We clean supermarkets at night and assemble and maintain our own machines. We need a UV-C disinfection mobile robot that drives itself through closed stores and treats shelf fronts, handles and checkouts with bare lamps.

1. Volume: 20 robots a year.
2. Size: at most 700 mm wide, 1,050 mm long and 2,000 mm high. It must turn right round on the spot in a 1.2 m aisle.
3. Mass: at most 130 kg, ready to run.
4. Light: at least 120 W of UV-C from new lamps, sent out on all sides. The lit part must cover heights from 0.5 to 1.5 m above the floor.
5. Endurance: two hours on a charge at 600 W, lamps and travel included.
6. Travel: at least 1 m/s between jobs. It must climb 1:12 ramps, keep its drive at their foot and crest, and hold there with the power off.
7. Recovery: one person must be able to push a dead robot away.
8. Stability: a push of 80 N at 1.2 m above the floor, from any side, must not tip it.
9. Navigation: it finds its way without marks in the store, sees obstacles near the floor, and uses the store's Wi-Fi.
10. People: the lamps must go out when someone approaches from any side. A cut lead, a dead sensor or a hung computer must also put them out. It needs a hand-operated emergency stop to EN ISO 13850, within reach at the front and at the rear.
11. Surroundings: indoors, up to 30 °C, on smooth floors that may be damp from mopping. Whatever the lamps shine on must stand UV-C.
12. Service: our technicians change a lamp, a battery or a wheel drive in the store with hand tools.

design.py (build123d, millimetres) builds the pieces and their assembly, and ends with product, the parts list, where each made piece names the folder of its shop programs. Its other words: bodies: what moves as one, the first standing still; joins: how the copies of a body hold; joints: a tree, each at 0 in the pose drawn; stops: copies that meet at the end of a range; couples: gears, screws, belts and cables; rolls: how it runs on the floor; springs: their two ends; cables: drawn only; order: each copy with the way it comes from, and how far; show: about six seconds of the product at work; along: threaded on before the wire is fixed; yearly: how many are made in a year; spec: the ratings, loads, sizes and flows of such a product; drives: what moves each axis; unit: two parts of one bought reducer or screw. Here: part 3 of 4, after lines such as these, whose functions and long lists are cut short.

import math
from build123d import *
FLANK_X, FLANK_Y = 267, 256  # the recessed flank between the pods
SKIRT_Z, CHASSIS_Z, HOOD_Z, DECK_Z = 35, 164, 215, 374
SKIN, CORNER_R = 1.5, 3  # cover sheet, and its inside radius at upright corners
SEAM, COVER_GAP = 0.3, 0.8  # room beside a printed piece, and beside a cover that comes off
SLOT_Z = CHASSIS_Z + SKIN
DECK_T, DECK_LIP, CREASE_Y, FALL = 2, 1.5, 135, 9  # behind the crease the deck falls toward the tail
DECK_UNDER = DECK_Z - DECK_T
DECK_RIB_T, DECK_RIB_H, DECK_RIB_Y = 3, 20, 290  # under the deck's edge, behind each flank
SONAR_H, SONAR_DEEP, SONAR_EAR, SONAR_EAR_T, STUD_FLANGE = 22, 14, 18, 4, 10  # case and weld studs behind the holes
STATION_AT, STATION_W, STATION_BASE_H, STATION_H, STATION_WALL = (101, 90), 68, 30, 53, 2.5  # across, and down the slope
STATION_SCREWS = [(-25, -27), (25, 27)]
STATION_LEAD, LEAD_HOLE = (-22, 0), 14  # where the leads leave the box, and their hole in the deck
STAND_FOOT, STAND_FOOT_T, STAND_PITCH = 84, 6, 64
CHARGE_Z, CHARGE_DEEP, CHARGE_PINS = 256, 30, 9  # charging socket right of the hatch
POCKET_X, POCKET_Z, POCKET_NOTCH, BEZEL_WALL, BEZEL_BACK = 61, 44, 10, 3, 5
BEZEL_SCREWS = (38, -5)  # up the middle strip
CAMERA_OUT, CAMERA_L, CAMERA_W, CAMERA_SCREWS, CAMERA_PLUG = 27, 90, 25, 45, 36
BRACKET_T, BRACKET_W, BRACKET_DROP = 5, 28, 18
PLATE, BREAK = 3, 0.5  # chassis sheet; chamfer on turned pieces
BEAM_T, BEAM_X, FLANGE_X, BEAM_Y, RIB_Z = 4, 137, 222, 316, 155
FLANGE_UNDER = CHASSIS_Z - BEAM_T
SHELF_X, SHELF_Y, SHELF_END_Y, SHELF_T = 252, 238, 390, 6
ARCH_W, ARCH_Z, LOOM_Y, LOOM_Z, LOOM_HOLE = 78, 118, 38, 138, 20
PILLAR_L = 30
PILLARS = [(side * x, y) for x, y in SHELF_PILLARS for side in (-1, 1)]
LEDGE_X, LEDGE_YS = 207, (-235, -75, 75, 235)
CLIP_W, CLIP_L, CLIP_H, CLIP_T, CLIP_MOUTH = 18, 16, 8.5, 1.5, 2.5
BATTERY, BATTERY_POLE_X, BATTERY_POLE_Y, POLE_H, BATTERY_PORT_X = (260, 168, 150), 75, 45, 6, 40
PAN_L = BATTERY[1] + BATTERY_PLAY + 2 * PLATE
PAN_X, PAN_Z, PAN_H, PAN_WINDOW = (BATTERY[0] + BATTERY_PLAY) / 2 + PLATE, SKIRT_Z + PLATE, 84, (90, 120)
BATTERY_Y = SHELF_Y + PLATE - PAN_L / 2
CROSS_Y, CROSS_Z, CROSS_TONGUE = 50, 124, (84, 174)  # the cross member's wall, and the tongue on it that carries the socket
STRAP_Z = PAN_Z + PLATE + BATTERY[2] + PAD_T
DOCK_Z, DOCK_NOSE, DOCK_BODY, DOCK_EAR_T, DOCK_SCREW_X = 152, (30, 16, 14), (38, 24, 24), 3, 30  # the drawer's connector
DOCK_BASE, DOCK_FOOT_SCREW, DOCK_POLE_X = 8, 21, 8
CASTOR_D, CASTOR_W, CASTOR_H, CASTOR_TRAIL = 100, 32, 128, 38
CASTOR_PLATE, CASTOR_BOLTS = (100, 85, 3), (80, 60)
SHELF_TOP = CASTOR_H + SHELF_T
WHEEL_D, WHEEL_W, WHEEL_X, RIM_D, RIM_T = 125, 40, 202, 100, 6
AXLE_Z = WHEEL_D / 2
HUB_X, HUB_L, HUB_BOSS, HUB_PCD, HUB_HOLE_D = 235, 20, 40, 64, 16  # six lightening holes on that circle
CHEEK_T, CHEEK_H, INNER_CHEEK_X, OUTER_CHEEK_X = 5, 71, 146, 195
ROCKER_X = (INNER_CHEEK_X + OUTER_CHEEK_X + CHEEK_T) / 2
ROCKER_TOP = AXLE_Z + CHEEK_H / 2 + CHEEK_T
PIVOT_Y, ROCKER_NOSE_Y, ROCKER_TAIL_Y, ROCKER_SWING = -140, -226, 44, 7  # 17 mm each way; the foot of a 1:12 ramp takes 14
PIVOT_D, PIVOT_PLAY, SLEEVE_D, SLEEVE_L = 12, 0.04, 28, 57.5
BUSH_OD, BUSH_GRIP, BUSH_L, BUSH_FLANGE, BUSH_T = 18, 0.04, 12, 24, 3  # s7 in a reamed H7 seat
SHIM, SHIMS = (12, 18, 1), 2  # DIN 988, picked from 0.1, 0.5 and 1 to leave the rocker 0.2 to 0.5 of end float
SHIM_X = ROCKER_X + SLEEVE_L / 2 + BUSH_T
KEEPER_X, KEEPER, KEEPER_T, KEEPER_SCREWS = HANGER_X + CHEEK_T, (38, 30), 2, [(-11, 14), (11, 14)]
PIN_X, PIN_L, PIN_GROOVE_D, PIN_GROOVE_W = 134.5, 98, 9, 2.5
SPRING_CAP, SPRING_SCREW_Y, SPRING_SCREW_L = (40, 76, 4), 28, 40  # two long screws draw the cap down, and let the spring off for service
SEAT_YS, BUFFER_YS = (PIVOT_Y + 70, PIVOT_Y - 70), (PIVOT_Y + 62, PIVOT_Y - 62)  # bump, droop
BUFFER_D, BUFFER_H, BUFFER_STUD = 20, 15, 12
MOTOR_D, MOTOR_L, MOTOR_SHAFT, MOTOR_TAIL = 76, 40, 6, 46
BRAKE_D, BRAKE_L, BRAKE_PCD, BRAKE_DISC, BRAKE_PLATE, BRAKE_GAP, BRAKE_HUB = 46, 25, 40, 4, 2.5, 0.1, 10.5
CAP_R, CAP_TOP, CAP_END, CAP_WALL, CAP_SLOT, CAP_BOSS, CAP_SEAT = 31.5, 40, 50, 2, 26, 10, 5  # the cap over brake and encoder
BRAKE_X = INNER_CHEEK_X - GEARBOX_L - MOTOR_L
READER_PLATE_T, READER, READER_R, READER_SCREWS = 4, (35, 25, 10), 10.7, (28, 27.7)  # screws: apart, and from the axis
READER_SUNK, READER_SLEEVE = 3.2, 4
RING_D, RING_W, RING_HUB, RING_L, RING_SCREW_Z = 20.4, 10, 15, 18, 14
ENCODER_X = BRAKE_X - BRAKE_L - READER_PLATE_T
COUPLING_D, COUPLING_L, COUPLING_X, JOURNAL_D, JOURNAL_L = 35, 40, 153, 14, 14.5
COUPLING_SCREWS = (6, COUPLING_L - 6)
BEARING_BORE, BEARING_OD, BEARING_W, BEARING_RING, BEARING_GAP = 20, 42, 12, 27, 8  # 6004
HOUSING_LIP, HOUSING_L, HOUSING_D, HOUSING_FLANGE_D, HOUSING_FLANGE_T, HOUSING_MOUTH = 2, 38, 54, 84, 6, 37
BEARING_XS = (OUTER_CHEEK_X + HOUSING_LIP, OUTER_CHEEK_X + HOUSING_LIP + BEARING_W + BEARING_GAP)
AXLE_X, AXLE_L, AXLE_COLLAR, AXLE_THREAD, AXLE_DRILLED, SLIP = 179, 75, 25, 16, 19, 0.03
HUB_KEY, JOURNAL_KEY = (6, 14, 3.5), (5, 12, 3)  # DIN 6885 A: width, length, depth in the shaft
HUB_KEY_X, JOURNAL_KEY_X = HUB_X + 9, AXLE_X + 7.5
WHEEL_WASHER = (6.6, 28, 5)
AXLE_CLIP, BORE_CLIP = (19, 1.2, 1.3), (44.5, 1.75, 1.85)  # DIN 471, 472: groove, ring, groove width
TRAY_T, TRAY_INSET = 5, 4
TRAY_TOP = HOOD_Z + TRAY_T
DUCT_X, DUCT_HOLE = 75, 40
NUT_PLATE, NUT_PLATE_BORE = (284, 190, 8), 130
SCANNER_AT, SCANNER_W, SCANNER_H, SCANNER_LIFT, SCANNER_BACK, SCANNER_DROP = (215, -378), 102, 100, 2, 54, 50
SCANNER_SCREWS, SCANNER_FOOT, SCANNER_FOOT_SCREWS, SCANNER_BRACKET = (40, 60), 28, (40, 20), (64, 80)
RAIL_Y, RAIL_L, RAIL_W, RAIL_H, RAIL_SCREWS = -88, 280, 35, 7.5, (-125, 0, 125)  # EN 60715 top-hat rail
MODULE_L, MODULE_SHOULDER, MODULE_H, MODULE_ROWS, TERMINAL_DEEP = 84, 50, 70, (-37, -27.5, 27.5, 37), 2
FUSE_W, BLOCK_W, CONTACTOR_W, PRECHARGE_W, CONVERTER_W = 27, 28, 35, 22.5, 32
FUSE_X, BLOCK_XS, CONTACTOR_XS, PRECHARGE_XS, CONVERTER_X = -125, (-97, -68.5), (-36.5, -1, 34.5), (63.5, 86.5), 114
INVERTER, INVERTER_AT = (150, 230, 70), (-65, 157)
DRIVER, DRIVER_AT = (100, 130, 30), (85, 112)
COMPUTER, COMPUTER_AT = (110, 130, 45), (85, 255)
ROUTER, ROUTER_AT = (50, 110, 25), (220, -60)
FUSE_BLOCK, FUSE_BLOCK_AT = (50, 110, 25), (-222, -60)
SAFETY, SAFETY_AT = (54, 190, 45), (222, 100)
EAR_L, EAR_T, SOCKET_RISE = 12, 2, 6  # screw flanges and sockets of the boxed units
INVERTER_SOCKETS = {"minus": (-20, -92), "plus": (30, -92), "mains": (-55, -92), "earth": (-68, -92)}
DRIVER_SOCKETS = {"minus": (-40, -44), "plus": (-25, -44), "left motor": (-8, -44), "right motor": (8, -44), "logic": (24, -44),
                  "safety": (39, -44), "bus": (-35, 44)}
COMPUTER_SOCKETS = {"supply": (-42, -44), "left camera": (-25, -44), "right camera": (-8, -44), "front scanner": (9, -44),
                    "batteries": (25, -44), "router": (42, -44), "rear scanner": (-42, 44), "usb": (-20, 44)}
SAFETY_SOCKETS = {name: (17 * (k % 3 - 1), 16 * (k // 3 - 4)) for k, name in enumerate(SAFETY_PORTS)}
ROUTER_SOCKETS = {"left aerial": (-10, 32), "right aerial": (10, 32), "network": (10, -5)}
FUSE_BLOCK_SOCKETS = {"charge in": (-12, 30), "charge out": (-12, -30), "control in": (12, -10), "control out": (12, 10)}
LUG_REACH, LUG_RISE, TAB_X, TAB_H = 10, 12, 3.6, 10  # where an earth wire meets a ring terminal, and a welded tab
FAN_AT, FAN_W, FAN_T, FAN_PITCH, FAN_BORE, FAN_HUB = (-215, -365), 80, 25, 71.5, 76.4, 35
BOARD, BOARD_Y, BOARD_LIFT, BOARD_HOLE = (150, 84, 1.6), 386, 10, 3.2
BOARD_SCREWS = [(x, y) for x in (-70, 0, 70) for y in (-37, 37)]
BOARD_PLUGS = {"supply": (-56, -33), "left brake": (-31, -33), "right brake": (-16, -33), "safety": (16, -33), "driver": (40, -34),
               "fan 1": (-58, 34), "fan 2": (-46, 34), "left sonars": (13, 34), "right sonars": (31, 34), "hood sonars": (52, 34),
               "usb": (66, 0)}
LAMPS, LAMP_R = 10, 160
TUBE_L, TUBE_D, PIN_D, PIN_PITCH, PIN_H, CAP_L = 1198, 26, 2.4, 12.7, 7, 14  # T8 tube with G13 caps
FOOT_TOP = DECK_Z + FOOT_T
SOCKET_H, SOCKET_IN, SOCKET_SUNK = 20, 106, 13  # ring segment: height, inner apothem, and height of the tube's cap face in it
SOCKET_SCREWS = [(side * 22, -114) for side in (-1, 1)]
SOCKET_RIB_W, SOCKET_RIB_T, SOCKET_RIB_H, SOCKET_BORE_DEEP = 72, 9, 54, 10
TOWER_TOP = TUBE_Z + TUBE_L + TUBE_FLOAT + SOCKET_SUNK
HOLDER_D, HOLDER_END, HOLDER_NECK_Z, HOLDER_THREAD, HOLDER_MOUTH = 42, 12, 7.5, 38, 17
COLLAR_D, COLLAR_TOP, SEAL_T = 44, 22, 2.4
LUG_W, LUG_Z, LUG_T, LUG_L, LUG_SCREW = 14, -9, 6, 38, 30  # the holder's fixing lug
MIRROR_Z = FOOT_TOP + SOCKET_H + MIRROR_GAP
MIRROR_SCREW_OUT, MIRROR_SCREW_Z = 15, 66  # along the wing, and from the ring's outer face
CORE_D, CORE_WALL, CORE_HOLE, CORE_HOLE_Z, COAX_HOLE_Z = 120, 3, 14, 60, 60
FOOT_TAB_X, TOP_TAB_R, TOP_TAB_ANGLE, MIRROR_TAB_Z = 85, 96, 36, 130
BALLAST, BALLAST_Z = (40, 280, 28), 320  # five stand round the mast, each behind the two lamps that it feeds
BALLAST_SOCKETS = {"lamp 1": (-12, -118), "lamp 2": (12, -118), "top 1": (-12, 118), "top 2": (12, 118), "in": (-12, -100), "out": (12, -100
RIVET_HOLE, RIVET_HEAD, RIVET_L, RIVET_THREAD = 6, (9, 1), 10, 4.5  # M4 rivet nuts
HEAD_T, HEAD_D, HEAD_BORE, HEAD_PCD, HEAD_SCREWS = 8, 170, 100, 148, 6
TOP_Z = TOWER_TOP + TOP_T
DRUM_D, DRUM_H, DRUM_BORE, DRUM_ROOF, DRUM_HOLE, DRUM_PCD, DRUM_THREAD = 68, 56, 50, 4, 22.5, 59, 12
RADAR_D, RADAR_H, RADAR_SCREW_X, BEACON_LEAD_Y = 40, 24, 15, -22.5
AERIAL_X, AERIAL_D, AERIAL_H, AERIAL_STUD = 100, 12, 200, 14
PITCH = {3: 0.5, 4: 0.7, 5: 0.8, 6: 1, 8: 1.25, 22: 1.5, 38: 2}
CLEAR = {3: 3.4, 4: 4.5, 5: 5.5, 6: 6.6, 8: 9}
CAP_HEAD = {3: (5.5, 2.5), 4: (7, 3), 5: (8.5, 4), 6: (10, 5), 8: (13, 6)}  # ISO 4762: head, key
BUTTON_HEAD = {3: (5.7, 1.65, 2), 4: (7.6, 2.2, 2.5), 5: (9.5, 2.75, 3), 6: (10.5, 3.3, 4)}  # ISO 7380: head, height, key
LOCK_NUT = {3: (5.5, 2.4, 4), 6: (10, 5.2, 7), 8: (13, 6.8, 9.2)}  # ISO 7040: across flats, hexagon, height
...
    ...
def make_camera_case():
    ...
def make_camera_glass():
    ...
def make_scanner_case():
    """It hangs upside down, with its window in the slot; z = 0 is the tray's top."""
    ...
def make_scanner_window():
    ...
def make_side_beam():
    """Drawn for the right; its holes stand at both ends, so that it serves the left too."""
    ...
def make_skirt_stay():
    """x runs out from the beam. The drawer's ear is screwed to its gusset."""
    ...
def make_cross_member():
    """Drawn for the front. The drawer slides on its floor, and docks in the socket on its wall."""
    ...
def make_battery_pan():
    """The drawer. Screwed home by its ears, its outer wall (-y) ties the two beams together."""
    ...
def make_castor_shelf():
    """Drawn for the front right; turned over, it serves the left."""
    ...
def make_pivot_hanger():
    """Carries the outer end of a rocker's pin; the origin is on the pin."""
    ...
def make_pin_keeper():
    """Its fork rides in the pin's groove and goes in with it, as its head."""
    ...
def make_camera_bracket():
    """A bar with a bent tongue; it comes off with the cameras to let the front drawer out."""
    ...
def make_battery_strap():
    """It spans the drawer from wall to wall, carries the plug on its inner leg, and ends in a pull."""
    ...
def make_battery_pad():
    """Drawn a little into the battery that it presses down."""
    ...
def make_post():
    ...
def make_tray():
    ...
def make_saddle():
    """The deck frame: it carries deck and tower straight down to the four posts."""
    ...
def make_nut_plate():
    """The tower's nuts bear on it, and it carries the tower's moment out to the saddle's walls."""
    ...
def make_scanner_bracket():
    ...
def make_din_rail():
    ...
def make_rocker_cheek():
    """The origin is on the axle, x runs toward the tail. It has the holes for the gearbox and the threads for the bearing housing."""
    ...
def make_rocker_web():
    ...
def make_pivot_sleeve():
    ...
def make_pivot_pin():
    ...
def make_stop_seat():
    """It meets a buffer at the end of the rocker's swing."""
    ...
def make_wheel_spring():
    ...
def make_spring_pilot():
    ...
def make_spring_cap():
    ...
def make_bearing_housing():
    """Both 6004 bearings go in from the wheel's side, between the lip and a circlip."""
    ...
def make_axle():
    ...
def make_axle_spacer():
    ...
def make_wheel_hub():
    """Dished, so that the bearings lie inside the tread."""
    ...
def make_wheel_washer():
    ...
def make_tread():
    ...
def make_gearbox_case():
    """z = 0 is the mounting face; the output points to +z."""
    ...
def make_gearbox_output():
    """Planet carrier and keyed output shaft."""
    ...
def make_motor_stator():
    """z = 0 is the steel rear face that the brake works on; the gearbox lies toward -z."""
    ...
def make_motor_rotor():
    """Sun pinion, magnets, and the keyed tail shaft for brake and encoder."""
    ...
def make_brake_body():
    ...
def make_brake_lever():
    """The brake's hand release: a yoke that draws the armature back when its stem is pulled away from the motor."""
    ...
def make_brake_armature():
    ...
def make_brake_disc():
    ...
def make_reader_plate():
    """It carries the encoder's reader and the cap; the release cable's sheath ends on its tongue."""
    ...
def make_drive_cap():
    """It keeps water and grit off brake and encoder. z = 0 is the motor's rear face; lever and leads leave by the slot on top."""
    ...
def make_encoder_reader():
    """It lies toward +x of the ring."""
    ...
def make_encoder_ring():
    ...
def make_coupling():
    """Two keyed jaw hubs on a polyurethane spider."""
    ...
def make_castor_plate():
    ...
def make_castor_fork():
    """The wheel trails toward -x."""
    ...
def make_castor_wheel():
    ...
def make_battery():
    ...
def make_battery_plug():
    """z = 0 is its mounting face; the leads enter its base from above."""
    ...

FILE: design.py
def make_battery_socket():
    """z = 0 is the face of the wall that its ears lie on; its contacts float, and are sunk out of a finger's reach."""
    width, height, reach = DOCK_NOSE
    floor = BATTERY_Y - PAN_L / 2 - 2 * PLATE - CROSS_Y - DOCK_BASE - reach
    with BuildPart() as socket:
        Box(*DOCK_BODY, align=DOWN)
        with Locations((0, 0, floor)):
            Box(width + 0.4, height + 0.4, -floor, align=UP, mode=Mode.SUBTRACT)
        chamfer(socket.faces().sort_by(Axis.Z)[-1].inner_wires()[0].edges(), 1)
        with BuildSketch():
            SlotCenterToCenter(2 * DOCK_SCREW_X, 14)
            Rectangle(width + 5, height, mode=Mode.SUBTRACT)
            with Locations(*DOCK_SOCKET_HOLES):
                Circle(CLEAR[4] / 2, mode=Mode.SUBTRACT)
        extrude(amount=DOCK_EAR_T)
    return socket.part


def boxed_unit(size, sockets, pairs=True, fins=0):
    """A unit in its own case, with a screw flange at each end and its sockets on top."""
    width, length, height = size
    with BuildPart() as unit:
        Box(width, length - 2 * EAR_L, height, align=UP)
        chamfer(unit.edges().filter_by(Axis.Y).group_by(Axis.Z)[-1], 2)
        Box(width, length, EAR_T, align=UP)
        add(drills([Pos(*at) for at in ear_holes(size, pairs)], CLEAR[4], EAR_T), mode=Mode.SUBTRACT)
        if fins:
            with Locations((0, 0, height)):
                with GridLocations((width - 20) / fins, 0, fins, 1):
                    Box(4, length - 2 * EAR_L - 70, 12, mode=Mode.SUBTRACT)
        with Locations(*[(x, y, height) for x, y in sockets.values()]):
            Box(9, 12, SOCKET_RISE, align=UP)
    return unit.part


def make_ballast():
    return boxed_unit(BALLAST, BALLAST_SOCKETS, pairs=False)


def make_inverter():
    return boxed_unit(INVERTER, INVERTER_SOCKETS, fins=12)


def make_motor_driver():
    return boxed_unit(DRIVER, DRIVER_SOCKETS, fins=8)


def make_computer():
    return boxed_unit(COMPUTER, COMPUTER_SOCKETS, fins=9)


def make_router():
    return boxed_unit(ROUTER, ROUTER_SOCKETS, pairs=False)


def make_fuse_block():
    return boxed_unit(FUSE_BLOCK, FUSE_BLOCK_SOCKETS, pairs=False)


def rail_module(width):
    """A device whose sprung foot catches under both lips of an EN 60715 rail; z = 0 is the tray."""
    half = [(RAIL_W / 2 - 0.6, RAIL_H - 1.05), (RAIL_W / 2 + 0.05, RAIL_H - 3), (MODULE_L / 2, RAIL_H - 3), (MODULE_L / 2, MODULE_SHOULDER),
            (22.5, MODULE_SHOULDER), (22.5, MODULE_H)]
    with BuildPart() as module:
        with BuildSketch(Plane.YZ):
            Polygon(*half, *[(-y, z) for y, z in half[::-1]], align=None)
            with Locations((0, RAIL_H)):
                Rectangle(RAIL_W + 0.1, 1.05, align=(Align.CENTER, Align.MAX), mode=Mode.SUBTRACT)
        extrude(amount=width / 2, both=True)
        with Locations(*[(x, y, MODULE_SHOULDER) for x in terminal_columns(width) for y in MODULE_ROWS]):  # terminals
            Box(7, 7, 2 * TERMINAL_DEEP, mode=Mode.SUBTRACT)
    return module.part


def make_fuse_holder():
    return rail_module(FUSE_W)


def make_distribution_block():
    return rail_module(BLOCK_W)


def make_contactor():
    return rail_module(CONTACTOR_W)


def make_safety_relay():
    return boxed_unit(SAFETY, SAFETY_SOCKETS, pairs=False)


def make_precharge_relay():
    return rail_module(PRECHARGE_W)


def make_converter():
    return rail_module(CONVERTER_W)


def make_earth_lug():
    with BuildPart() as lug:
        with BuildSketch():
            Circle(4.5)
            Rectangle(5, LUG_REACH, align=(Align.CENTER, Align.MAX))
            Circle(2.15, mode=Mode.SUBTRACT)
        extrude(amount=1)
        with Locations((0, -LUG_REACH, 0)):
            Cylinder(3, LUG_RISE, align=UP)  # crimp barrel, bent up
    return lug.part


def make_earth_tab():
    """Two 6.3 x 0.8 blades on a welding foot."""
    with BuildPart() as tab:
        Box(2 * TAB_X + 0.8, 6.3, 1, align=UP)
        with GridLocations(2 * TAB_X, 0, 2, 1):
            Box(0.8, 6.3, TAB_H, align=UP)
    return tab.part


def make_fan_frame():
    with BuildPart() as frame:
        with BuildSketch(Plane.XY, Plane.XY.offset(FAN_T - 4)):
            RectangleRounded(FAN_W, FAN_W, 3.5)
        extrude(amount=4)
        Cylinder(FAN_W / 2 - 0.2, FAN_T, align=UP)
        Cylinder(FAN_BORE / 2, FAN_T, align=UP, mode=Mode.SUBTRACT)
        Cylinder(FAN_HUB / 2, 3, align=UP)
        for angle in (0, 90):  # struts
            Box(FAN_BORE + 1, 4, 3, rotation=(0, 0, angle), align=UP)
        add(drills([Pos(*at) for at in grid(FAN_PITCH, FAN_PITCH)], 4.3, FAN_T), mode=Mode.SUBTRACT)
    return frame.part


def make_fan_rotor():
    with BuildPart() as rotor:
        with Locations((0, 0, 3.4)):
            Cylinder(FAN_HUB / 2, FAN_T - 4, align=UP)
        with Locations((0, 0, FAN_T / 2 + 1.5)):
            with PolarLocations(25, 7):
                Box(22, 19, 1.2, rotation=(50, 0, 0))
    return rotor.part


def make_control_board():
    length, width, thickness = BOARD
    with BuildPart() as board:
        Box(length, width, thickness, align=UP)
        add(drills([Pos(*at) for at in BOARD_SCREWS], BOARD_HOLE), mode=Mode.SUBTRACT)
    return board.part


# ======== Standard parts


def screw_body(d, length, head, key):
    """Shank and hexagon socket on a given head."""
    top = head.bounding_box().max.Z
    with BuildPart() as screw:
        add(head)
        Cylinder(d / 2, length, align=DOWN)
        chamfer(screw.edges().group_by(Axis.Z)[0], 0.1 * d)
        with BuildSketch(Plane.XY.offset(top)):
            RegularPolygon(key / 2, 6, major_radius=False)
        extrude(amount=-0.6 * top, mode=Mode.SUBTRACT)
    return screw.part


def make_cap_screw(d, length):
    head, key = CAP_HEAD[d]
    return screw_body(d, length, turned([(0, 0), (head / 2, 0), (head / 2, 0.9 * d), (head / 2 - 0.1 * d, d), (0, d)]), key)


def make_spring_screw():
    """ISO 4017, threaded to its head, so that it draws the spring down all the way."""
    flats, height = HEX_HEAD
    corner = flats / math.sqrt(3)
    with BuildPart() as screw:
        with BuildSketch():
            RegularPolygon(flats / 2, 6, major_radius=False)
        extrude(amount=height)
        add(turned([(0, 0), (corner + 1, 0), (corner + 1, height - 1.1), (0.48 * flats, height), (0, height)]), mode=Mode.INTERSECT)
        Cylinder(3, SPRING_SCREW_L, align=DOWN)
        chamfer(screw.edges().group_by(Axis.Z)[0], 0.6)
    return screw.part


def make_button_screw(d, length):
    head, height, key = BUTTON_HEAD[d]
    return screw_body(d, length, turned([(0, 0), (head / 2, 0), (head / 2, 0.15 * height), (0.44 * head, 0.45 * height),
                                         (0.65 * key, height), (0, height)]), key)


def make_brake_screw():
    cone = (SUNK_HEAD - 3) / 2
    with BuildPart() as screw:
        add(turned([(0, -35), (1.2, -35), (1.5, -34.7), (1.5, -cone), (SUNK_HEAD / 2, 0), (0, 0)]))
        with BuildSketch():
            RegularPolygon(1, 6, major_radius=False)
        extrude(amount=-1.3, mode=Mode.SUBTRACT)
    return screw.part


def make_mirror_screw():
    with BuildPart() as screw:
        add(turned([(0, -9.5), (0.3, -9.5), (1.45, -7.2), (1.45, 0), (2.75, 0), (2.75, 1.4), (1.8, 2.4), (0, 2.4)]))
        with Locations((0, 0, 2.4)):
            for angle in (0, 90):
                Box(2.8, 0.6, 2.4, rotation=(0, 0, angle), mode=Mode.SUBTRACT)
    return screw.part


def make_set_screw(d, length):
    with BuildPart() as screw:
        Cylinder(d / 2, length, align=DOWN)
        chamfer(screw.edges().group_by(Axis.Z)[0], 0.12 * d)
        with BuildSketch():
            RegularPolygon(d / 4, 6, major_radius=False)
        extrude(amount=-d / 2, mode=Mode.SUBTRACT)
    return screw.part


def make_lock_nut(d):
    flats, hexagon, height = LOCK_NUT[d]
    with BuildPart() as nut:
        with BuildSketch():
            RegularPolygon(flats / 2, 6, major_radius=False)
        extrude(amount=hexagon)
        with Locations((0, 0, hexagon)):
            Cone(0.47 * flats, 0.4 * flats, height - hexagon, align=UP)
        Cylinder(d / 2, height, align=UP, mode=Mode.SUBTRACT)
    return nut.part


def make_clinch_nut(d):
    hole, body, height = CLINCH[d]
    with BuildPart() as nut:
        Cylinder(body / 2, height, align=UP)
        Cylinder(hole / 2, 0.9, align=DOWN)
        add(drills([Pos()], d), mode=Mode.SUBTRACT)
    return nut.part


def make_rivet_nut():
    head, thickness = RIVET_HEAD
    with BuildPart() as nut:
        add(turned([(2.35, thickness), (head / 2, thickness), (head / 2, 0), (RIVET_HOLE / 2, 0), (RIVET_HOLE / 2, -RIVET_L), (2, -RIVET_L),
                    (2, RIVET_THREAD - RIVET_L), (2.35, RIVET_THREAD - RIVET_L)]))
    return nut.part


def make_ring(bore, outside, height):
    """Seals and bearing rings."""
    with BuildPart() as ring:
        Cylinder(outside / 2, height, align=UP)
        Cylinder(bore / 2, height, align=UP, mode=Mode.SUBTRACT)
    return ring.part


def make_insert():
    with BuildPart() as insert:
        Cylinder(2.5, 6, align=DOWN)
        Cylinder(2, 6, align=DOWN, mode=Mode.SUBTRACT)
    return insert.part

def make_standoff(d, flats, length, stud):
    undercut = 1.5 * PITCH[d]
    with BuildPart() as standoff:
        Cylinder(0.59 * flats, length, align=UP)
        chamfer(standoff.edges().filter_by(GeomType.CIRCLE), 0.08 * flats)
        with BuildSketch():
            RegularPolygon(flats / 2, 6, major_radius=False, rotation=30)
        extrude(amount=length, mode=Mode.INTERSECT)
        with Locations((0, 0, length)):
            Cylinder(d / 2, 2 * d, align=DOWN, mode=Mode.SUBTRACT)
        Cylinder(d / 2 - 0.65 * PITCH[d], undercut, align=DOWN)
        with Locations((0, 0, -undercut)):
            Cylinder(d / 2, stud - undercut, align=DOWN)
        chamfer(standoff.edges().group_by(Axis.Z)[0], 0.6 * PITCH[d])
    return standoff.part


def make_weld_stud():
    with BuildPart() as stud:
        add(turned([(0, 0), (STUD_FLANGE / 2, 0), (STUD_FLANGE / 2, 1), (1.33, 1), (1.33, 2), (1.5, 2), (1.5, 9.7), (1.2, 10), (0, 10)]))
    return stud.part


def make_buffer():
    with BuildPart() as buffer:
        Cylinder(BUFFER_D / 2, BUFFER_H, align=DOWN)
        fillet(buffer.edges().group_by(Axis.Z)[0], 3)
        Cylinder(3, BUFFER_STUD, align=UP)
    return buffer.part


def make_pivot_bush():
    with BuildPart() as bush:
        Cylinder((BUSH_OD + BUSH_GRIP) / 2, BUSH_L - BUSH_T, align=DOWN)
        Cylinder(BUSH_FLANGE / 2, BUSH_T, align=UP)
        add(drills([Pos()], PIVOT_D, BUSH_L), mode=Mode.SUBTRACT)
        chamfer(bush.edges().group_by(Axis.Z)[0], 0.4)
    return bush.part


def make_key(width, length):
    with BuildPart() as key:
        with BuildSketch():
            SlotOverall(length, width)
        extrude(amount=width)
        chamfer(key.faces().filter_by(Axis.Z).edges(), 0.3)
    return key.part


def make_circlip(clip, back, lug):
    """Sprung into its groove; back and lug are its widths, negative in a bore."""
    groove, thickness, _ = clip
    seat, on_shaft = groove / 2, back > 0
    free_edge = Pos(0, 0.2 * back) * Circle(seat + 0.8 * back)
    spread = math.degrees(0.8 * abs(lug) / seat)
    with BuildPart() as ring:
        with BuildSketch():
            add(free_edge if on_shaft else Circle(seat, mode=Mode.PRIVATE))
            add(Circle(seat, mode=Mode.PRIVATE) if on_shaft else free_edge, mode=Mode.SUBTRACT)
            with Locations(*[polar(seat + 0.55 * lug, side * spread - 90) for side in SIDES]):  # lugs for the pliers
                Circle(0.45 * abs(lug))
                Circle(0.2 * abs(lug), mode=Mode.SUBTRACT)
            Rectangle(0.5 * abs(lug), groove, align=(Align.CENTER, Align.MAX), mode=Mode.SUBTRACT)
        extrude(amount=thickness)
    return ring.part


def make_grommet():
    with BuildPart() as grommet:
        with Locations((0, 0, 1), (0, 0, -DECK_T - 1)):
            Cylinder(DUCT_HOLE / 2 + 4, 2)
        fillet(grommet.edges().filter_by(GeomType.CIRCLE), 0.8)
        Cylinder(DUCT_HOLE / 2, DECK_T, align=DOWN)
        add(drills([Pos()], DUCT_HOLE - 8), mode=Mode.SUBTRACT)
    return grommet.part


def make_snap_bush(hole, panel):
    """Guards cables in a thick plate; its four fingers catch behind it."""
    seat, back = hole / 2 - 0.05, -panel - 0.05
    with BuildPart() as bush:
        add(turned([(seat - 1.3, 1.6), (seat + 2, 1.6), (seat + 2, 0), (seat, 0), (seat, back), (seat + 0.5, back), (seat - 0.4, back - 4),
                    (seat - 1.3, back - 4)]))
        for angle in (45, 135):
            Box(2 * hole, 2, 20, rotation=(0, 0, angle), align=DOWN, mode=Mode.SUBTRACT)
    return bush.part


def make_cable_clip():
    """z = 0 is its adhesive face; the leads go in from -x, past the lip of its sprung arm."""
    with BuildPart() as clip:
        Box(CLIP_W, CLIP_L, CLIP_H, align=UP)
        with Locations((0, 0, CLIP_T)):
            Box(CLIP_W - 2 * CLIP_T, CLIP_L, CLIP_H - 2 * CLIP_T, align=UP, mode=Mode.SUBTRACT)
        with Locations(((CLIP_T - CLIP_W) / 2, 0, CLIP_T)):
            Box(CLIP_T, CLIP_L, CLIP_MOUTH, align=UP, mode=Mode.SUBTRACT)
        fillet(clip.edges().filter_by(Axis.Y), CLIP_T / 3)
    return clip.part


def seated(shape, places):
    return [place * shape for place in places]


def on_drives(shape, x, way=1, holes=((0, 0),), y=0, turn=Rot(0, 0, 0)):
    """Copies on the left, then on the right drive unit."""
    return [on_axle(side, x, way, y) * Pos(*hole) * turn * shape for side in SIDES for hole in holes]


def on_rockers(shape, ys, z, turn=Rot(0, 0, 0)):
    return [Pos(side * ROCKER_X, y, z) * turn * shape for side in SIDES for y in ys]


def upright(x):
    """For a flat piece that stands along the robot, between x and x plus its thickness."""
    return Plane.YZ.offset(x).location


if __name__ == "__main__":
    cheek, hanger, bush, panel_nut, tab = make_rocker_cheek(), make_pivot_hanger(), make_pivot_bush(), make_panel_nut(), make_earth_tab()
    m6_nut, m8_nut, m4_short, m5_screw = make_lock_nut(6), make_lock_nut(8), make_button_screw(4, 6), make_button_screw(5, 10)
    buffer = make_buffer()
    inner_ring, outer_ring = make_ring(BEARING_BORE, BEARING_RING, BEARING_W), make_ring(BEARING_RING + 0.2, BEARING_OD, BEARING_W)
    rail = Pos(0, RAIL_Y, TRAY_TOP)
    assembly = Compound(children=[
        *seated(make_side_beam(), [Pos(0, 0, SKIRT_Z) * turn for turn in ENDS[::-1]]),  # Side beam
        *seated(make_cross_member(), [Pos(0, 0, SKIRT_Z) * turn for turn in ENDS]),  # Cross member
        *seated(make_castor_shelf(), SHELVES),  # Castor shelf
        *seated(hanger, HANGERS),  # Pivot hanger
        *seated(make_skirt_stay(), STAYS),  # Skirt stay
        Location() * make_camera_bracket(),  # Camera bracket-1
        *seated(m5_screw, [Pos(*at, SHELF_TOP + BRACKET_T) for at in BRACKET_HOLES]),  # Bar screw
        *seated(make_castor_plate(), CASTORS),  # Castor plate
        *seated(make_castor_fork(), FORKS),  # Castor fork
        *seated(make_castor_wheel(), FORKS),  # Castor wheel
        *seated(make_cap_screw(8, 20), [hole * Pos(0, 0, -CASTOR_PLATE[2]) * FLIP for hole in CASTOR_HOLES]),  # Castor screw
        *seated(m8_nut, [hole * Pos(0, 0, SHELF_T) for hole in CASTOR_HOLES]),  # Castor nut
        *on_rockers(buffer, BUFFER_YS[:1], FLANGE_UNDER),  # Bump buffer
        *on_rockers(buffer, BUFFER_YS[1:], FLANGE_UNDER),  # Droop buffer
        *on_rockers(m6_nut, BUFFER_YS, CHASSIS_Z),  # Buffer nut
        *seated(make_snap_bush(LOOM_HOLE, BEAM_T), [Pos(side * (BEAM_X + BEAM_T), LOOM_Y, LOOM_Z) * Rot(0, side * 90, 0) for side in SIDES]),  # Beam bush
        *seated(cheek, [upright(side * (x + CHEEK_T / 2) - CHEEK_T / 2) * Pos(0, AXLE_Z) for side in SIDES for x in (INNER_CHEEK_X, OUTER_CHEEK_X)]),  # Rocker cheek
        *on_rockers(make_rocker_web(), [0], ROCKER_TOP - CHEEK_T),  # Rocker web
        *on_drives(make_pivot_sleeve(), ROCKER_X, y=PIVOT_Y),  # Pivot sleeve
        *seated(bush, [on_axle(side, ROCKER_X + way * SLEEVE_L / 2, way, PIVOT_Y) for side in SIDES for way in SIDES]),  # Pivot bush
        *seated(make_ring(*SHIM), [on_axle(side, SHIM_X + k * SHIM[2], y=PIVOT_Y) for side in SIDES for k in range(SHIMS)]),  # Pivot shim
        *on_drives(make_pivot_pin(), PIN_X, y=PIVOT_Y),  # Pivot pin
        *seated(make_pin_keeper(), KEEPERS),  # Pin keeper
        *seated(m4_short, [keeper * Pos(*at, KEEPER_T) for keeper in KEEPERS for at in KEEPER_SCREWS]),  # Keeper screw
        *on_rockers(make_stop_seat(), SEAT_YS, ROCKER_TOP),  # Stop seat
        *on_rockers(make_spring_pilot(), [0], ROCKER_TOP),  # Spring pilot
        *on_rockers(make_cap_screw(6, 16), [*SEAT_YS, 0], ROCKER_TOP - CHEEK_T, FLIP),  # Seat screw
        *on_rockers(make_wheel_spring(), [0], ROCKER_TOP),  # Wheel spring
        *on_rockers(make_spring_cap(), [0], CHASSIS_Z),  # Spring cap
        *on_rockers(make_spring_screw(), [-SPRING_SCREW_Y, SPRING_SCREW_Y], CHASSIS_Z + SPRING_CAP[2]),  # Spring screw
        *on_rockers(make_clinch_nut(6), [-SPRING_SCREW_Y, SPRING_SCREW_Y], FLANGE_UNDER, FLIP),  # Spring nut
        *on_drives(make_gearbox_case(), INNER_CHEEK_X),  # Gearbox case
        *on_drives(make_gearbox_output(), INNER_CHEEK_X),  # Gearbox output
        *on_drives(make_motor_stator(), BRAKE_X, -1),  # Motor stator
        *on_drives(make_motor_rotor(), BRAKE_X, -1),  # Motor rotor
        *on_drives(make_cap_screw(6, 12), INNER_CHEEK_X + CHEEK_T, holes=DRIVE_BOLTS),  # Gearbox screw
        *on_drives(make_brake_body(), BRAKE_X, -1),  # Brake body
        *on_drives(make_brake_armature(), BRAKE_X, -1),  # Brake armature
        *on_drives(make_brake_disc(), BRAKE_X, -1),  # Brake disc
        *on_drives(make_brake_lever(), BRAKE_X, -1),  # Brake lever
        *on_drives(make_reader_plate(), BRAKE_X - BRAKE_L, -1),  # Reader plate
        *on_drives(make_brake_screw(), ENCODER_X, -1, BRAKE_BOLTS),  # Brake screw
        *on_drives(make_encoder_reader(), ENCODER_X, -1, turn=Rot(0, 0, -90)),  # Encoder reader
        *on_drives(make_cap_screw(3, 10), ENCODER_X - READER[2] + READER_SUNK, -1, READER_BOLTS),  # Reader screw
        *on_drives(make_encoder_ring(), ENCODER_X, -1),  # Encoder ring
        *on_drives(make_set_screw(3, 4), ENCODER_X, -1, [(0, -MOTOR_SHAFT / 2 - 4, RING_SCREW_Z)], turn=Rot(90, 0, 0)),  # Ring set screw
        *on_drives(make_drive_cap(), BRAKE_X, -1),  # Drive cap
        *on_drives(make_cap_screw(3, 8), ENCODER_X - CAP_SEAT, -1, CAP_BOLTS),  # Drive cap screw
        *on_drives(make_coupling(), COUPLING_X),  # Coupling
        *on_drives(make_set_screw(5, 8), COUPLING_X, holes=[(0, JOURNAL_D / 2 + 8, z) for z in COUPLING_SCREWS], turn=Rot(-90, 0, 0)),  # Coupling set screw
        *on_drives(make_bearing_housing(), OUTER_CHEEK_X),  # Bearing housing
        *on_drives(make_cap_screw(6, 12), OUTER_CHEEK_X + CHEEK_T + HOUSING_FLANGE_T, holes=HOUSING_BOLTS),  # Housing bolt
        *on_drives(make_axle(), AXLE_X),  # Axle
        *seated(inner_ring, [on_axle(side, x) for side in SIDES for x in BEARING_XS]),  # Bearing inner ring
        *seated(outer_ring, [on_axle(side, x) for side in SIDES for x in BEARING_XS]),  # Bearing outer ring
        *on_drives(make_circlip(AXLE_CLIP, 2.6, 4), BEARING_XS[0], -1),  # Axle circlip
        *on_drives(make_circlip(BORE_CLIP, -4.1, -5.9), BEARING_XS[1] + BEARING_W),  # Bore circlip
        *on_drives(make_key(*JOURNAL_KEY[:2]), JOURNAL_KEY_X, holes=[(JOURNAL_D / 2 - JOURNAL_KEY[2], 0)], turn=Rot(0, 90, 0)),  # Coupling key
        *on_drives(make_key(*HUB_KEY[:2]), HUB_KEY_X, holes=[(BEARING_BORE / 2 - HUB_KEY[2], 0)], turn=Rot(0, 90, 0)),  # Hub key
        *on_drives(make_axle_spacer(), BEARING_XS[1] + BEARING_W),  # Axle spacer
        *on_drives(make_wheel_hub(), WHEEL_X),  # Wheel hub
        *on_drives(make_tread(), WHEEL_X),  # Tread
        *on_drives(make_wheel_washer(), HUB_X + HUB_L),  # Wheel washer
        *on_drives(make_button_screw(6, 20), HUB_X + HUB_L + WHEEL_WASHER[2]),  # Wheel screw
        *seated(make_battery_pan(), [drawer * Pos(0, 0, PAN_Z) for drawer in DRAWERS]),  # Battery pan
        *seated(make_battery(), BATTERIES),  # Battery
        *seated(make_battery_strap(), DRAWERS),  # Battery strap
        *seated(make_battery_pad(), [drawer * Pos(0, 0, STRAP_Z) for drawer in DRAWERS]),  # Battery pad
        *seated(m4_short, [drawer * place for drawer in DRAWERS for place in STRAP_SCREWS]),  # Strap screw
        *seated(make_button_screw(5, 8), [drawer * place for drawer in DRAWERS for place in PAN_SCREWS]),  # Drawer screw
        *seated(make_battery_plug(), [drawer * DOCK_PLUG for drawer in DRAWERS]),  # Battery plug
        *seated(m4_short, [drawer * DOCK_PLUG * Pos(*at, DOCK_EAR_T) for drawer in DRAWERS for at in DOCK_PLUG_HOLES]),  # Plug screw
        *seated(make_battery_socket(), [turn * DOCK_SOCKET for turn in ENDS]),  # Battery socket
        *seated(m4_short, [turn * DOCK_SOCKET * Pos(*at, DOCK_EAR_T) for turn in ENDS for at in DOCK_SOCKET_HOLES]),  # Socket screw
        Location() * make_camera_bezel(),  # Camera bezel-1
        *seated(make_camera_case(), CAMERAS),  # Camera case
        *seated(make_camera_glass(), CAMERAS),  # Camera glass
        *seated(make_button_screw(3, 8), [camera * Pos(0, end * CAMERA_SCREWS / 2, -BEZEL_BACK) * FLIP for camera in CAMERAS for end in SIDES]),  # Camera screw
        *seated(m5_screw, [BEZEL * Pos(0, up) for up in BEZEL_SCREWS]),  # Bezel screw
        *seated(make_standoff(5, 8, PILLAR_L, 8), [turn * Pos(x, -y, SHELF_TOP) for turn in ENDS for x, y in PILLARS]),  # Ledge standoff
        Pos(0, 0, SKIRT_Z) * make_front_skirt(),  # Front skirt-1
        Pos(0, 0, SKIRT_Z) * make_rear_skirt(),  # Rear skirt-1
        Pos(0, 0, SKIRT_Z) * make_left_skirt(),  # Left skirt-1
        Pos(0, 0, SKIRT_Z) * make_right_skirt(),  # Right skirt-1
        Pos(0, 0, CHASSIS_Z) * make_front_ledge(),  # Front ledge-1
        Pos(0, 0, CHASSIS_Z) * make_rear_ledge(),  # Rear ledge-1
        *seated(make_button_screw(5, 8), [turn * Pos(x, -y, SLOT_Z) for turn in ENDS for x, y in PILLARS]),  # Ledge screw
        *seated(m4_short, [Pos(side * LEDGE_X, y, SLOT_Z) for side in SIDES for y in LEDGE_YS]),  # Skirt screw
        *seated(make_small_sonar(), POD_SONARS),  # Pod sonar
        *seated(make_sonar(), SONARS),  # Sonar
        *seated(make_weld_stud(), SONAR_STUDS),  # Sonar stud
        *seated(make_lock_nut(3), [stud * Pos(0, 0, SONAR_EAR_T) for stud in SONAR_STUDS]),  # Sonar nut
        *seated(make_cable_clip(), CLIPS),  # Cable clip
        *seated(make_low_radar(), LOW_RADARS.values()),  # Low radar
        *seated(make_post(), [Pos(*at, SHELF_TOP) for at in POSTS]),  # Post
        *seated(make_cap_screw(8, 20), [Pos(*at, CASTOR_H) * FLIP for at in POSTS] + [Pos(*at, TRAY_TOP + PLATE) for at in POSTS]),  # Post screw
        Pos(0, 0, HOOD_Z) * make_tray(),  # Tray-1
        *seated(make_snap_bush(DUCT_HOLE, TRAY_T), [Pos(side * DUCT_X, 0, TRAY_TOP) for side in SIDES]),  # Tray bush
        INVERTER_ON * make_inverter(),  # Inverter-1
        DRIVER_ON * make_motor_driver(),  # Motor driver-1
        COMPUTER_ON * make_computer(),  # Computer-1
        ROUTER_ON * make_router(),  # Router-1
        FUSE_BLOCK_ON * make_fuse_block(),  # Fuse block-1
        SAFETY_ON * make_safety_relay(),  # Safety relay-1
        *seated(m4_short, [place * Pos(0, 0, EAR_T) for place in UNIT_SCREWS]),  # Unit screw
        rail * make_din_rail(),  # Rail-1
        *seated(m4_short, [rail * Pos(x, 0, 1) for x in RAIL_SCREWS]),  # Rail screw
        rail * Pos(FUSE_X, 0) * make_fuse_holder(),  # Main fuse-1
        *seated(make_distribution_block(), [rail * Pos(x, 0) for x in BLOCK_XS]),  # Distribution block
        *seated(make_contactor(), [rail * Pos(x, 0) for x in CONTACTOR_XS]),  # Contactor
        *seated(make_precharge_relay(), [rail * Pos(x, 0) for x in PRECHARGE_XS]),  # Precharge relay
        rail * Pos(CONVERTER_X, 0) * make_converter(),  # Converter-1
        *seated(make_earth_lug(), TRAY_LUGS.values()),  # Earth lug
        *seated(m4_short, [lug * Pos(0, 0, 1) for lug in TRAY_LUGS.values()]),  # Earth screw
        *seated(make_fan_frame(), FAN_FRAMES),  # Fan frame
        *seated(make_fan_rotor(), FAN_FRAMES),  # Fan rotor
        *seated(make_cap_screw(4, 30), [place * Pos(0, 0, FAN_T) for place in FAN_SCREWS]),  # Fan screw
        *seated(make_standoff(3, 5.5, BOARD_LIFT, 6), [BOARD_ON * Pos(*at, -BOARD_LIFT) for at in BOARD_SCREWS]),  # Board standoff
        BOARD_ON * make_control_board(),  # Control board-1
        *seated(make_button_screw(3, 6), [BOARD_ON * Pos(*at, BOARD[2]) for at in BOARD_SCREWS]),  # Board screw
        *seated(make_scanner_case(), SCANNERS),  # Scanner case
        *seated(make_scanner_window(), SCANNERS),  # Scanner window
        *seated(make_scanner_bracket(), [place * Pos(0, SCANNER_BACK) for place in SCANNERS]),  # Scanner bracket
        *seated(m5_screw, [place * Pos(side * SCANNER_SCREWS[0] / 2, SCANNER_BACK + PLATE, SCANNER_SCREWS[1]) * Rot(-90, 0, 0) for place in SCANNERS for side in SIDES]),  # Scanner screw
        *seated(make_button_screw(4, 8), [place * Pos(0, 0, PLATE) for place in SCANNER_FEET]),  # Bracket screw
        Pos(0, 0, TRAY_TOP) * make_saddle(),  # Saddle-1
        Pos(0, 0, DECK_UNDER - PLATE - NUT_PLATE[2]) * make_nut_plate(),  # Nut plate-1
        Pos(0, 0, DECK_UNDER) * make_deck(),  # Deck-1
        Pos(0, 0, HOOD_Z) * make_hood_nose(),  # Hood nose-1
        Pos(0, 0, HOOD_Z) * make_hood_tail(),  # Hood tail-1
        *seated(make_hood_flank(), [upright(x) * Pos(0, HOOD_Z) for x in (-FLANK_X, FLANK_X - SKIN)]),  # Hood flank
        *seated(make_deck_rib(), [upright(side * (FLANK_X - SKIN - SEAM - DECK_RIB_T / 2) - DECK_RIB_T / 2) * Pos(0, DECK_UNDER) for side in SIDES]),  # Deck rib
        *seated(make_hood_bracket(), FOOTINGS),  # Hood bracket
        *seated(make_button_screw(4, 10), [Pos(*at, HOOD_Z) * FLIP for at in FOOTING_HOLES]),  # Hood screw
        HATCH_ON * Pos(0, 0, -SKIN) * make_hatch(),  # Hatch-1
        *seated(make_clinch_nut(4), HATCH_NUTS),  # Hatch nut
        *seated(m4_short, [nut * Pos(0, 0, -2 * SKIN) * FLIP for nut in HATCH_NUTS]),  # Hatch screw
        *seated(tab, EARTH_TABS.values()),  # Earth tab
        RESET * make_reset_button(),  # Reset button-1
        CHARGE * make_charge_socket(),  # Charge socket-1
        RELEASE * make_release_body(),  # Release body-1
        RELEASE * make_release_knob(),  # Release knob-1
        Pos(0, 0, DECK_Z) * make_grommet(),  # Deck grommet-1
        *seated(make_motion_sensor(), EYES),  # Motion sensor
        *seated(make_stand_foot(), STANDS),  # Stand foot
        *seated(make_stand_tube(), [stand * Pos(0, 0, STAND_FOOT_T) for stand in STANDS]),  # Stand tube
        *seated(make_stand_head(), [box * Pos(0, 0, -PLATE) for box in STOP_BOXES]),  # Stand head
        *seated(make_button_screw(5, 8), [stand * Pos(*at, -DECK_T) * FLIP for stand in STANDS for at in STAND_HOLES]),  # Stand screw
        *seated(make_stop_body(), STOPS),  # Stop body
        *seated(make_stop_head(), STOPS),  # Stop head
        *seated(make_stop_contacts(), STOPS),  # Stop contacts
        *seated(make_station_base(), STOP_BOXES),  # Station base
        *seated(make_station_lid(), STOP_BOXES),  # Station lid
        *seated(make_button_screw(4, 8), [box * Pos(*at, -PLATE) * FLIP for box in STOP_BOXES for at in STATION_SCREWS]),  # Station screw
        *seated(make_snap_bush(LEAD_HOLE, DECK_T), [stand * Pos(0, 0, -DECK_T) * FLIP for stand in STANDS]),  # Deck bush
        ISOLATOR * make_isolator_body(),  # Isolator body-1
        ISOLATOR * make_isolator_knob(),  # Isolator knob-1
        *seated(panel_nut, [CHARGE, *EYES, *[stop * Pos(0, 0, -STATION_WALL) * FLIP for stop in STOPS], ISOLATOR, Pos(0, 0, TOP_Z + DRUM_H - DRUM_ROOF) * FLIP, RESET, RELEASE, *LOW_RADARS.values()]),  # Panel nut
        Pos(0, 0, DECK_Z) * make_tower_foot(),  # Tower foot-1
        Pos(0, 0, FOOT_TOP) * make_core_tube(),  # Core tube-1
        Pos(0, 0, TOWER_TOP - HEAD_T) * make_head_flange(),  # Head flange-1
        *seated(make_snap_bush(CORE_HOLE, CORE_WALL + 0.5), [Pos(0, 0, FOOT_TOP) * port for port in MAST_PORTS]),  # Mast bush
        *seated(make_cap_screw(8, 35), [Pos(*at, FOOT_TOP) for at in FOOT_HOLES]),  # Tower screw
        *seated(m8_nut, [Pos(*at, DECK_UNDER - PLATE - NUT_PLATE[2]) * FLIP for at in FOOT_HOLES]),  # Tower nut
        *seated(tab, TOWER_TABS),  # Tower tab
        *seated(make_rivet_nut(), [Pos(0, 0, FOOT_TOP) * place for place in RIVETS]),  # Ballast nut
        *seated(make_ballast(), BALLASTS),  # Ballast
        *seated(make_button_screw(4, 16), [place * Pos(*hole, EAR_T) for place in BALLASTS for hole in ear_holes(BALLAST, False)]),  # Ballast screw
        Pos(0, 0, TOWER_TOP) * make_top_plate(),  # Top plate-1
        *seated(make_button_screw(6, 16), [Pos(*at, TOP_Z) for at in HEAD_HOLES]),  # Top screw

        *seated(make_ring_segment(), SOCKETS),  # Ring segment
        *seated(make_insert(), [holder * Pos(0, LUG_SCREW, LUG_Z + LUG_T) * FLIP for holder in HOLDERS]),  # Segment insert
        *seated(make_cap_screw(4, 16), [socket * Pos(*at, SOCKET_H - SOCKET_BORE_DEEP) for socket in SOCKETS for at in SOCKET_SCREWS]),  # Segment screw
        *seated(make_mirror(), [turn * Pos(0, 0, MIRROR_Z) for turn in STATIONS]),  # Mirror
        *seated(tab, MIRROR_TABS),  # Mirror tab
        *seated(make_mirror_screw(), [socket * Pos(0, 0, MIRROR_SCREW_Z) * place for socket in SOCKETS for place in MIRROR_SCREWS]),  # Mirror screw
        *seated(make_lamp_holder(), HOLDERS),  # Lamp holder
        *seated(make_button_screw(4, 12), [holder * Pos(0, LUG_SCREW, LUG_Z) * FLIP for holder in HOLDERS]),  # Holder screw
        *seated(make_ring(TUBE_D, HOLDER_THREAD - 3, SEAL_T), [holder * Pos(0, 0, HOLDER_MOUTH) for holder in HOLDERS]),  # Holder seal
        *seated(make_holder_collar(), HOLDERS),  # Holder collar
        *seated(make_uv_tube(), HOLDERS[:LAMPS]),  # UV-C lamp
        Pos(0, 0, TOP_Z) * make_radar(),  # Presence radar-1
        *seated(make_button_screw(3, 10), [Pos(side * RADAR_SCREW_X, 0, TOWER_TOP) * FLIP for side in SIDES]),  # Radar screw
        Pos(0, 0, TOP_Z) * make_beacon_drum(),  # Beacon drum-1
        *seated(make_button_screw(4, 16), [Pos(*at, TOWER_TOP) * FLIP for at in DRUM_HOLES]),  # Drum screw
        Pos(0, 0, TOP_Z + DRUM_H) * make_beacon(),  # Beacon-1
        *seated(make_aerial(), [Pos(side * AERIAL_X, 0, TOP_Z) for side in SIDES]),  # Aerial
        *seated(m6_nut, [Pos(side * AERIAL_X, 0, TOWER_TOP) * FLIP for side in SIDES]),  # Aerial nut
    ])


# ======== Cable ways

BEND, ROCKER_BEND, BOWDEN_BEND = 3.3, 5, 6  # bend radii, in cable diameters
POD_LANE, BEAM_LANE_X, BEAM_LANE_Z, UNDER_DUCT_Z = 152, 146, 180, 194  # all keep out of the drawers' way
CLIP_LANE, CLIP_Z = 2, CHASSIS_Z - CLIP_H + 2 * CLIP_T  # two leads lie side by side on each clip's arm
SERVICE_X, SERVICE_Y, SERVICE_Z = 235, 20, 282  # the series link's loop with the service plug, behind the right flank
LAMP_LANE_R, OVER_BALLAST, PAST_ISOLATOR_Y = 97, 18, 332
LAMP_LOOP = [(0, 80), (30, 120), (-30, 180), (0, 220)]  # across and down: 40 mm of slack, to lift an upper holder off its tube
PAST_SADDLE = {-1: (200, -225), 1: (200, 240)}  # round the low ends of its right wall


def lead(d, finish, way, starts_on="frame", bend=BEND):
    """A cable in straight runs with round corners. Its first run and corner may lie on a rocker."""
    points = [Vector(point) for point in way]
    runs = [b - a for a, b in zip(points, points[1:])]
    through = [(points[0], runs[0])]
    for corner, before, after in zip(points[1:], runs, runs[1:]):
        reach = min(bend * d * math.tan(math.radians(before.get_angle(after)) / 2),
                    0.49 * before.length + 0.4 * before.length * (before is runs[0]),
                    0.49 * after.length + 0.4 * after.length * (after is runs[-1]))
        through += [(corner - before.normalized() * reach, before), (corner + after.normalized() * reach, after)]
    through.append((points[-1], runs[-1]))
    return {"d": d, "finish": finish, "through": [[starts_on if k < 3 else "frame", list(at), list(run.normalized())]
                                                  for k, (at, run) in enumerate(through)]}


def spot(place, *local):
    return (place * Pos(*local)).position


def over(z, start, *rest):
    """Up from start to the height z, along it through the x, y of the rest, and down to the last."""
    points = [Vector(point) for point in (start, *rest)]
    return [points[0], *[(point.X, point.Y, z) for point in points], points[-1]]


def down_to(z, *rest):
    """The second half of such a way."""
    return over(z, *rest)[1:]


def plug(place, size, sockets):
    return {name: spot(place, x, y, size[2] + SOCKET_RISE) for name, (x, y) in sockets.items()}


def terminals(x, width):
    """A rail module's terminals, by column from the left and row from the front."""
    return [[(x + column, RAIL_Y + row, TRAY_TOP + MODULE_SHOULDER - TERMINAL_DEEP) for row in MODULE_ROWS]
            for column in terminal_columns(width)]


def duct(side, radius, angle, z):
    """A cable's place in a tray bush; the angle counts from outward toward the tail."""
    x, y = polar(radius, angle)
    return side * (DUCT_X + x), y, z


def sonar_plugs(place):
    """Its two sockets, the front or left one first."""
    return sorted((spot(place, end * SONAR_EAR, SONAR_H / 2 + 3, SONAR_DEEP / 2) for end in SIDES), key=lambda at: at.X + at.Y)


inverter, driver = plug(INVERTER_ON, INVERTER, INVERTER_SOCKETS), plug(DRIVER_ON, DRIVER, DRIVER_SOCKETS)
computer, router = plug(COMPUTER_ON, COMPUTER, COMPUTER_SOCKETS), plug(ROUTER_ON, ROUTER, ROUTER_SOCKETS)
fuses, safety = plug(FUSE_BLOCK_ON, FUSE_BLOCK, FUSE_BLOCK_SOCKETS), plug(SAFETY_ON, SAFETY, SAFETY_SOCKETS)
board = {name: spot(BOARD_ON, x, y, BOARD[2]) for name, (x, y) in BOARD_PLUGS.items()}
fuse, converter = terminals(FUSE_X, FUSE_W), terminals(CONVERTER_X, CONVERTER_W)
drive_precharge, lamp_precharge = (terminals(x, PRECHARGE_W) for x in PRECHARGE_XS)
plus, minus = (terminals(x, BLOCK_W) for x in BLOCK_XS)
lamp_switch_1, lamp_switch_2, drive_switch = (terminals(x, CONTACTOR_W) for x in CONTACTOR_XS)


def battery_cables():
    """On each drawer from the poles and the gauge to the plug; from the sockets to the service plug, the rail and the computer."""
    cables, plug_y, z = [], PAN_L / 2 + PLATE + DOCK_BASE / 2, PAN_Z + PLATE + BATTERY[2] + POLE_H
    plug_x, plug_top = DOCK_NOSE[0] / 2 + 2, DOCK_Z + DOCK_NOSE[1] / 2 + 4
    for drawer in DRAWERS:
        for side, finish in zip(SIDES, ("black silicone", "red silicone")):
            way = [(side * BATTERY_POLE_X, BATTERY_POLE_Y + 10, z), (side * BATTERY_POLE_X, plug_y, z), (side * DOCK_POLE_X, plug_y, z),
                   (side * DOCK_POLE_X, plug_y, plug_top)]
            cables.append(lead(6, finish, [spot(drawer, *point) for point in way]))
        way = [(BATTERY_PORT_X, BATTERY_POLE_Y + 10, z), (BATTERY_PORT_X, PAN_L / 2, z), (BATTERY_PORT_X, plug_y - 2, plug_top - 4),
               (plug_x, plug_y - 2, plug_top - 4)]
        cables.append(lead(3, "grey plastic", [spot(drawer, *point) for point in way]))
    flank, link = CROSS_Y - 10, []
    for end in SIDES:  # the series link rises through the right bush to the service plug, and comes back
        lane, y, z = duct(1, 14.5, 90 * end + 13, UNDER_DUCT_Z), end * (flank + 3), DOCK_Z + 7
        link += [(DOCK_BODY[0] / 2, y, z), (lane[0], y, z), lane, (*lane[:2], SERVICE_Z), (SERVICE_X, end * SERVICE_Y, SERVICE_Z)][::-end]
    cables.append(lead(6, "red silicone", link))
    for end, finish, level, terminal in ((-1, "black silicone", 298, minus[0][3]), (1, "red silicone", 305, fuse[0][3])):
        for side, d, colour, z, last in ((-1, 6, finish, level, terminal), (1, 3, "grey plastic", 283, computer["batteries"] + Vector(0, 3 * end, 0))):
            lane = duct(side, 9.5, 90 * end, UNDER_DUCT_Z)
            cables.append(lead(d, colour, [(side * DOCK_BODY[0] / 2, end * flank, DOCK_Z), (lane[0], end * flank, DOCK_Z), lane,
                                           *down_to(z, lane, last)]))
    return cables


def power_cables():
    switch_in, switch_out = (spot(ISOLATOR, side * 8, -20.5, -32) for side in SIDES)
    red = [[*over(switch_in.Z, fuse[0][0], (-128, 60), (switch_in.X - 10, 220))[:-1], switch_in],
           [*over(switch_out.Z, plus[0][3], (-100, 60), (switch_out.X, 200))[:-1], switch_out],
           over(298, plus[0][0], lamp_switch_1[0][0]), over(305, lamp_switch_1[0][3], lamp_switch_2[0][0]),
           over(326, lamp_switch_2[0][3], inverter["plus"]),
           over(306, plus[1][0], drive_switch[0][0]), over(298, drive_switch[0][3], driver["plus"])]
    black = [over(326, minus[1][3], inverter["minus"]), over(312, minus[1][2], driver["minus"])]
    cables = [lead(6, "red silicone", way) for way in red] + [lead(6, "black silicone", way) for way in black]
    cables += [lead(3, "red silicone", over(z, switch[1][row], precharge[0][row])) for row in (0, 3)
               for z, switch, precharge in ((284, drive_switch, drive_precharge), (290, lamp_switch_2, lamp_precharge))]
    ends = [(5, "red silicone", 318, [(130, 230), (30, 20), fuses["charge in"]]), (5, "black silicone", 313, [(120, 230), (30, 30), minus[1][0]]),
            (3, "grey plastic", 284, [PAST_SADDLE[1], safety["charge"]])]
    for contact, (d, finish, z, rest) in zip(CHARGE_CONTACTS, ends):
        start, clear = (spot(CHARGE, *contact, CHARGE_DEEP + reach) for reach in (0, 120))
        cables.append(lead(d, finish, [start, clear, *down_to(z, clear, *rest)]))
    return cables + [lead(5, "red silicone", over(322, fuses["charge out"], (FUSE_X - 10, RAIL_Y), fuse[1][0])),
                     lead(5, "red silicone", over(306, plus[0][1], fuses["control in"])),
                     lead(3, "red silicone", over(294, fuses["control out"], converter[0][1])),
                     lead(3, "black silicone", over(298, minus[0][1], converter[1][1])),
                     *[lead(4, "grey plastic", over(z, start, end))
                       for z, start, end in ((296, converter[0][3], computer["supply"]), (302, converter[0][0], safety["supply"]),
                                             (288, converter[1][2], driver["logic"]))],
                     lead(4, "grey plastic", over(300, converter[1][3], (32, 230), (32, PAST_ISOLATOR_Y), board["supply"]))]


def lamp_cables():
    """One mains lead goes up the mast and on from ballast to ballast; the lamp leads run behind the mirrors."""

    def entry(ballast, name, across=0, along=0):
        x, y = BALLAST_SOCKETS[name]
        lane = BALLAST[2] + SOCKET_RISE + OVER_BALLAST
        return [spot(ballast, x + across, y + along, lane), spot(ballast, x, y, lane), spot(ballast, x, y, lane - OVER_BALLAST)]

    port = FOOT_TOP + CORE_HOLE_Z
    mains = [*over(330, inverter["mains"], (0, -8))[:-1], (0, -8, port), (0, -LAMP_LANE_R, port), *entry(BALLASTS[0], "in", -12, -60)]
    cables = [lead(5, "white PTFE", mains)]
    for a, b in zip(BALLASTS, BALLASTS[1:]):
        cables.append(lead(4, "white PTFE", entry(a, "out", across=30)[::-1] + entry(b, "in", across=-30)))
    for k, (socket, holder) in enumerate(zip(SOCKETS, HOLDERS)):
        lamp, top = k % LAMPS, k // LAMPS
        way = [spot(holder, 0, y, LUG_Z + LUG_T / 2) for y in (LUG_L, LAMP_R - LAMP_LANE_R)]
        way += [spot(socket, x, -LAMP_LANE_R, z) for x, z in (LAMP_LOOP if top else LAMP_LOOP[:1])]
        way += entry(BALLASTS[lamp // 2], f"{('lamp', 'top')[top]} {lamp % 2 + 1}", along=40 * SIDES[top])
        cables.append(lead(3.5, "white PTFE", way))
    return cables


def earth_cables():
    """From the bare tray to the inverter, each cover and the tower's foot; from there to the top plate, and in a ring through the mirrors."""
    tray = {name: spot(lug, 0, -LUG_REACH, LUG_RISE) for name, lug in TRAY_LUGS.items()}
    ring_tab, foot_tab, top_tab = TOWER_TABS
    port, riser = FOOT_TOP + CORE_HOLE_Z, polar(CORE_D / 2 + 6, TOP_TAB_ANGLE)

    def blade(tab, side, clear):
        return [spot(tab, side * TAB_X, 0, TAB_H + clear), spot(tab, side * TAB_X, 0, TAB_H)]

    def rising(lug, end):
        return [lug, (lug.X, lug.Y, end[0].Z), *end]

    foot = blade(foot_tab, -1, 0)[0]
    ways = [over(312, tray["inverter"], inverter["earth"]),
            [foot, (foot.X, 0, port), (-6, 0, port), *down_to(324, (-6, 0), tray["tower"])],
            [*blade(foot_tab, 1, 20)[::-1], (*riser, port + 20), (*riser, TOWER_TOP - 70), *blade(top_tab, 1, 20)]]
    ways += [rising(tray[name], blade(tab, 1, 30)) for name, tab in EARTH_TABS.items()]
    tabs = MIRROR_TABS[-2:] + MIRROR_TABS[:-2]
    ways += [blade(a, 1, 12)[::-1] + blade(b, -1, 12) for a, b in zip(tabs, tabs[1:])]
    ways += [rising(blade(ring_tab, side, 0)[0], blade(tab, side, 14)) for tab, side in ((tabs[0], -1), (tabs[-1], 1))]
    return [lead(2.5, "green plastic", way) for way in ways]


def drive_cables(side, name):
    """Motor, brake and encoder. They cross between the drives to the far bush, which leaves them slack for the rockers."""
    rocker, motor = f"{name} rocker", on_axle(side, BRAKE_X, -1)
    starts = [(7, spot(motor, 0, -MOTOR_D / 2 - 10, -MOTOR_L / 2), [(0, 0, 160), (-DUCT_X, 11, 160)], (0, 0), 290 + 4 * side,
               [driver[f"{name} motor"]]),
              (3, spot(motor, *polar(BRAKE_D / 2, -65), BRAKE_L - 4), [(0, 0, 117), (0, 16, 145), (0, 16, 188)], (11.5, 180), 302 + 2 * side,
               [(30, 60), (30, PAST_ISOLATOR_Y), board[f"{name} brake"]]),
              (4, spot(motor, 0, -READER_R - READER[1] - READER_SLEEVE, BRAKE_X - ENCODER_X + READER[2] / 2),
               [(0, 0, 111), (0, 21, 140), (0, 21, 174)], (11.5, 180 - 30 * side), 308 + 2 * side, [safety[f"{name} encoder"]])]
    cables = []
    for d, start, corners, lane, z, rest in starts:  # corners: outward and sideways from the start, and the height
        way = [start, *[(start.X + side * out, start.Y + side * bow, level) for out, bow, level in corners]]
        x, y, _ = duct(-side, *lane, 0)
        cables.append(lead(d, "grey plastic", [*way, (x, y, way[-1][2]), *down_to(z, (x, y), *rest)], rocker, ROCKER_BEND))
    return cables
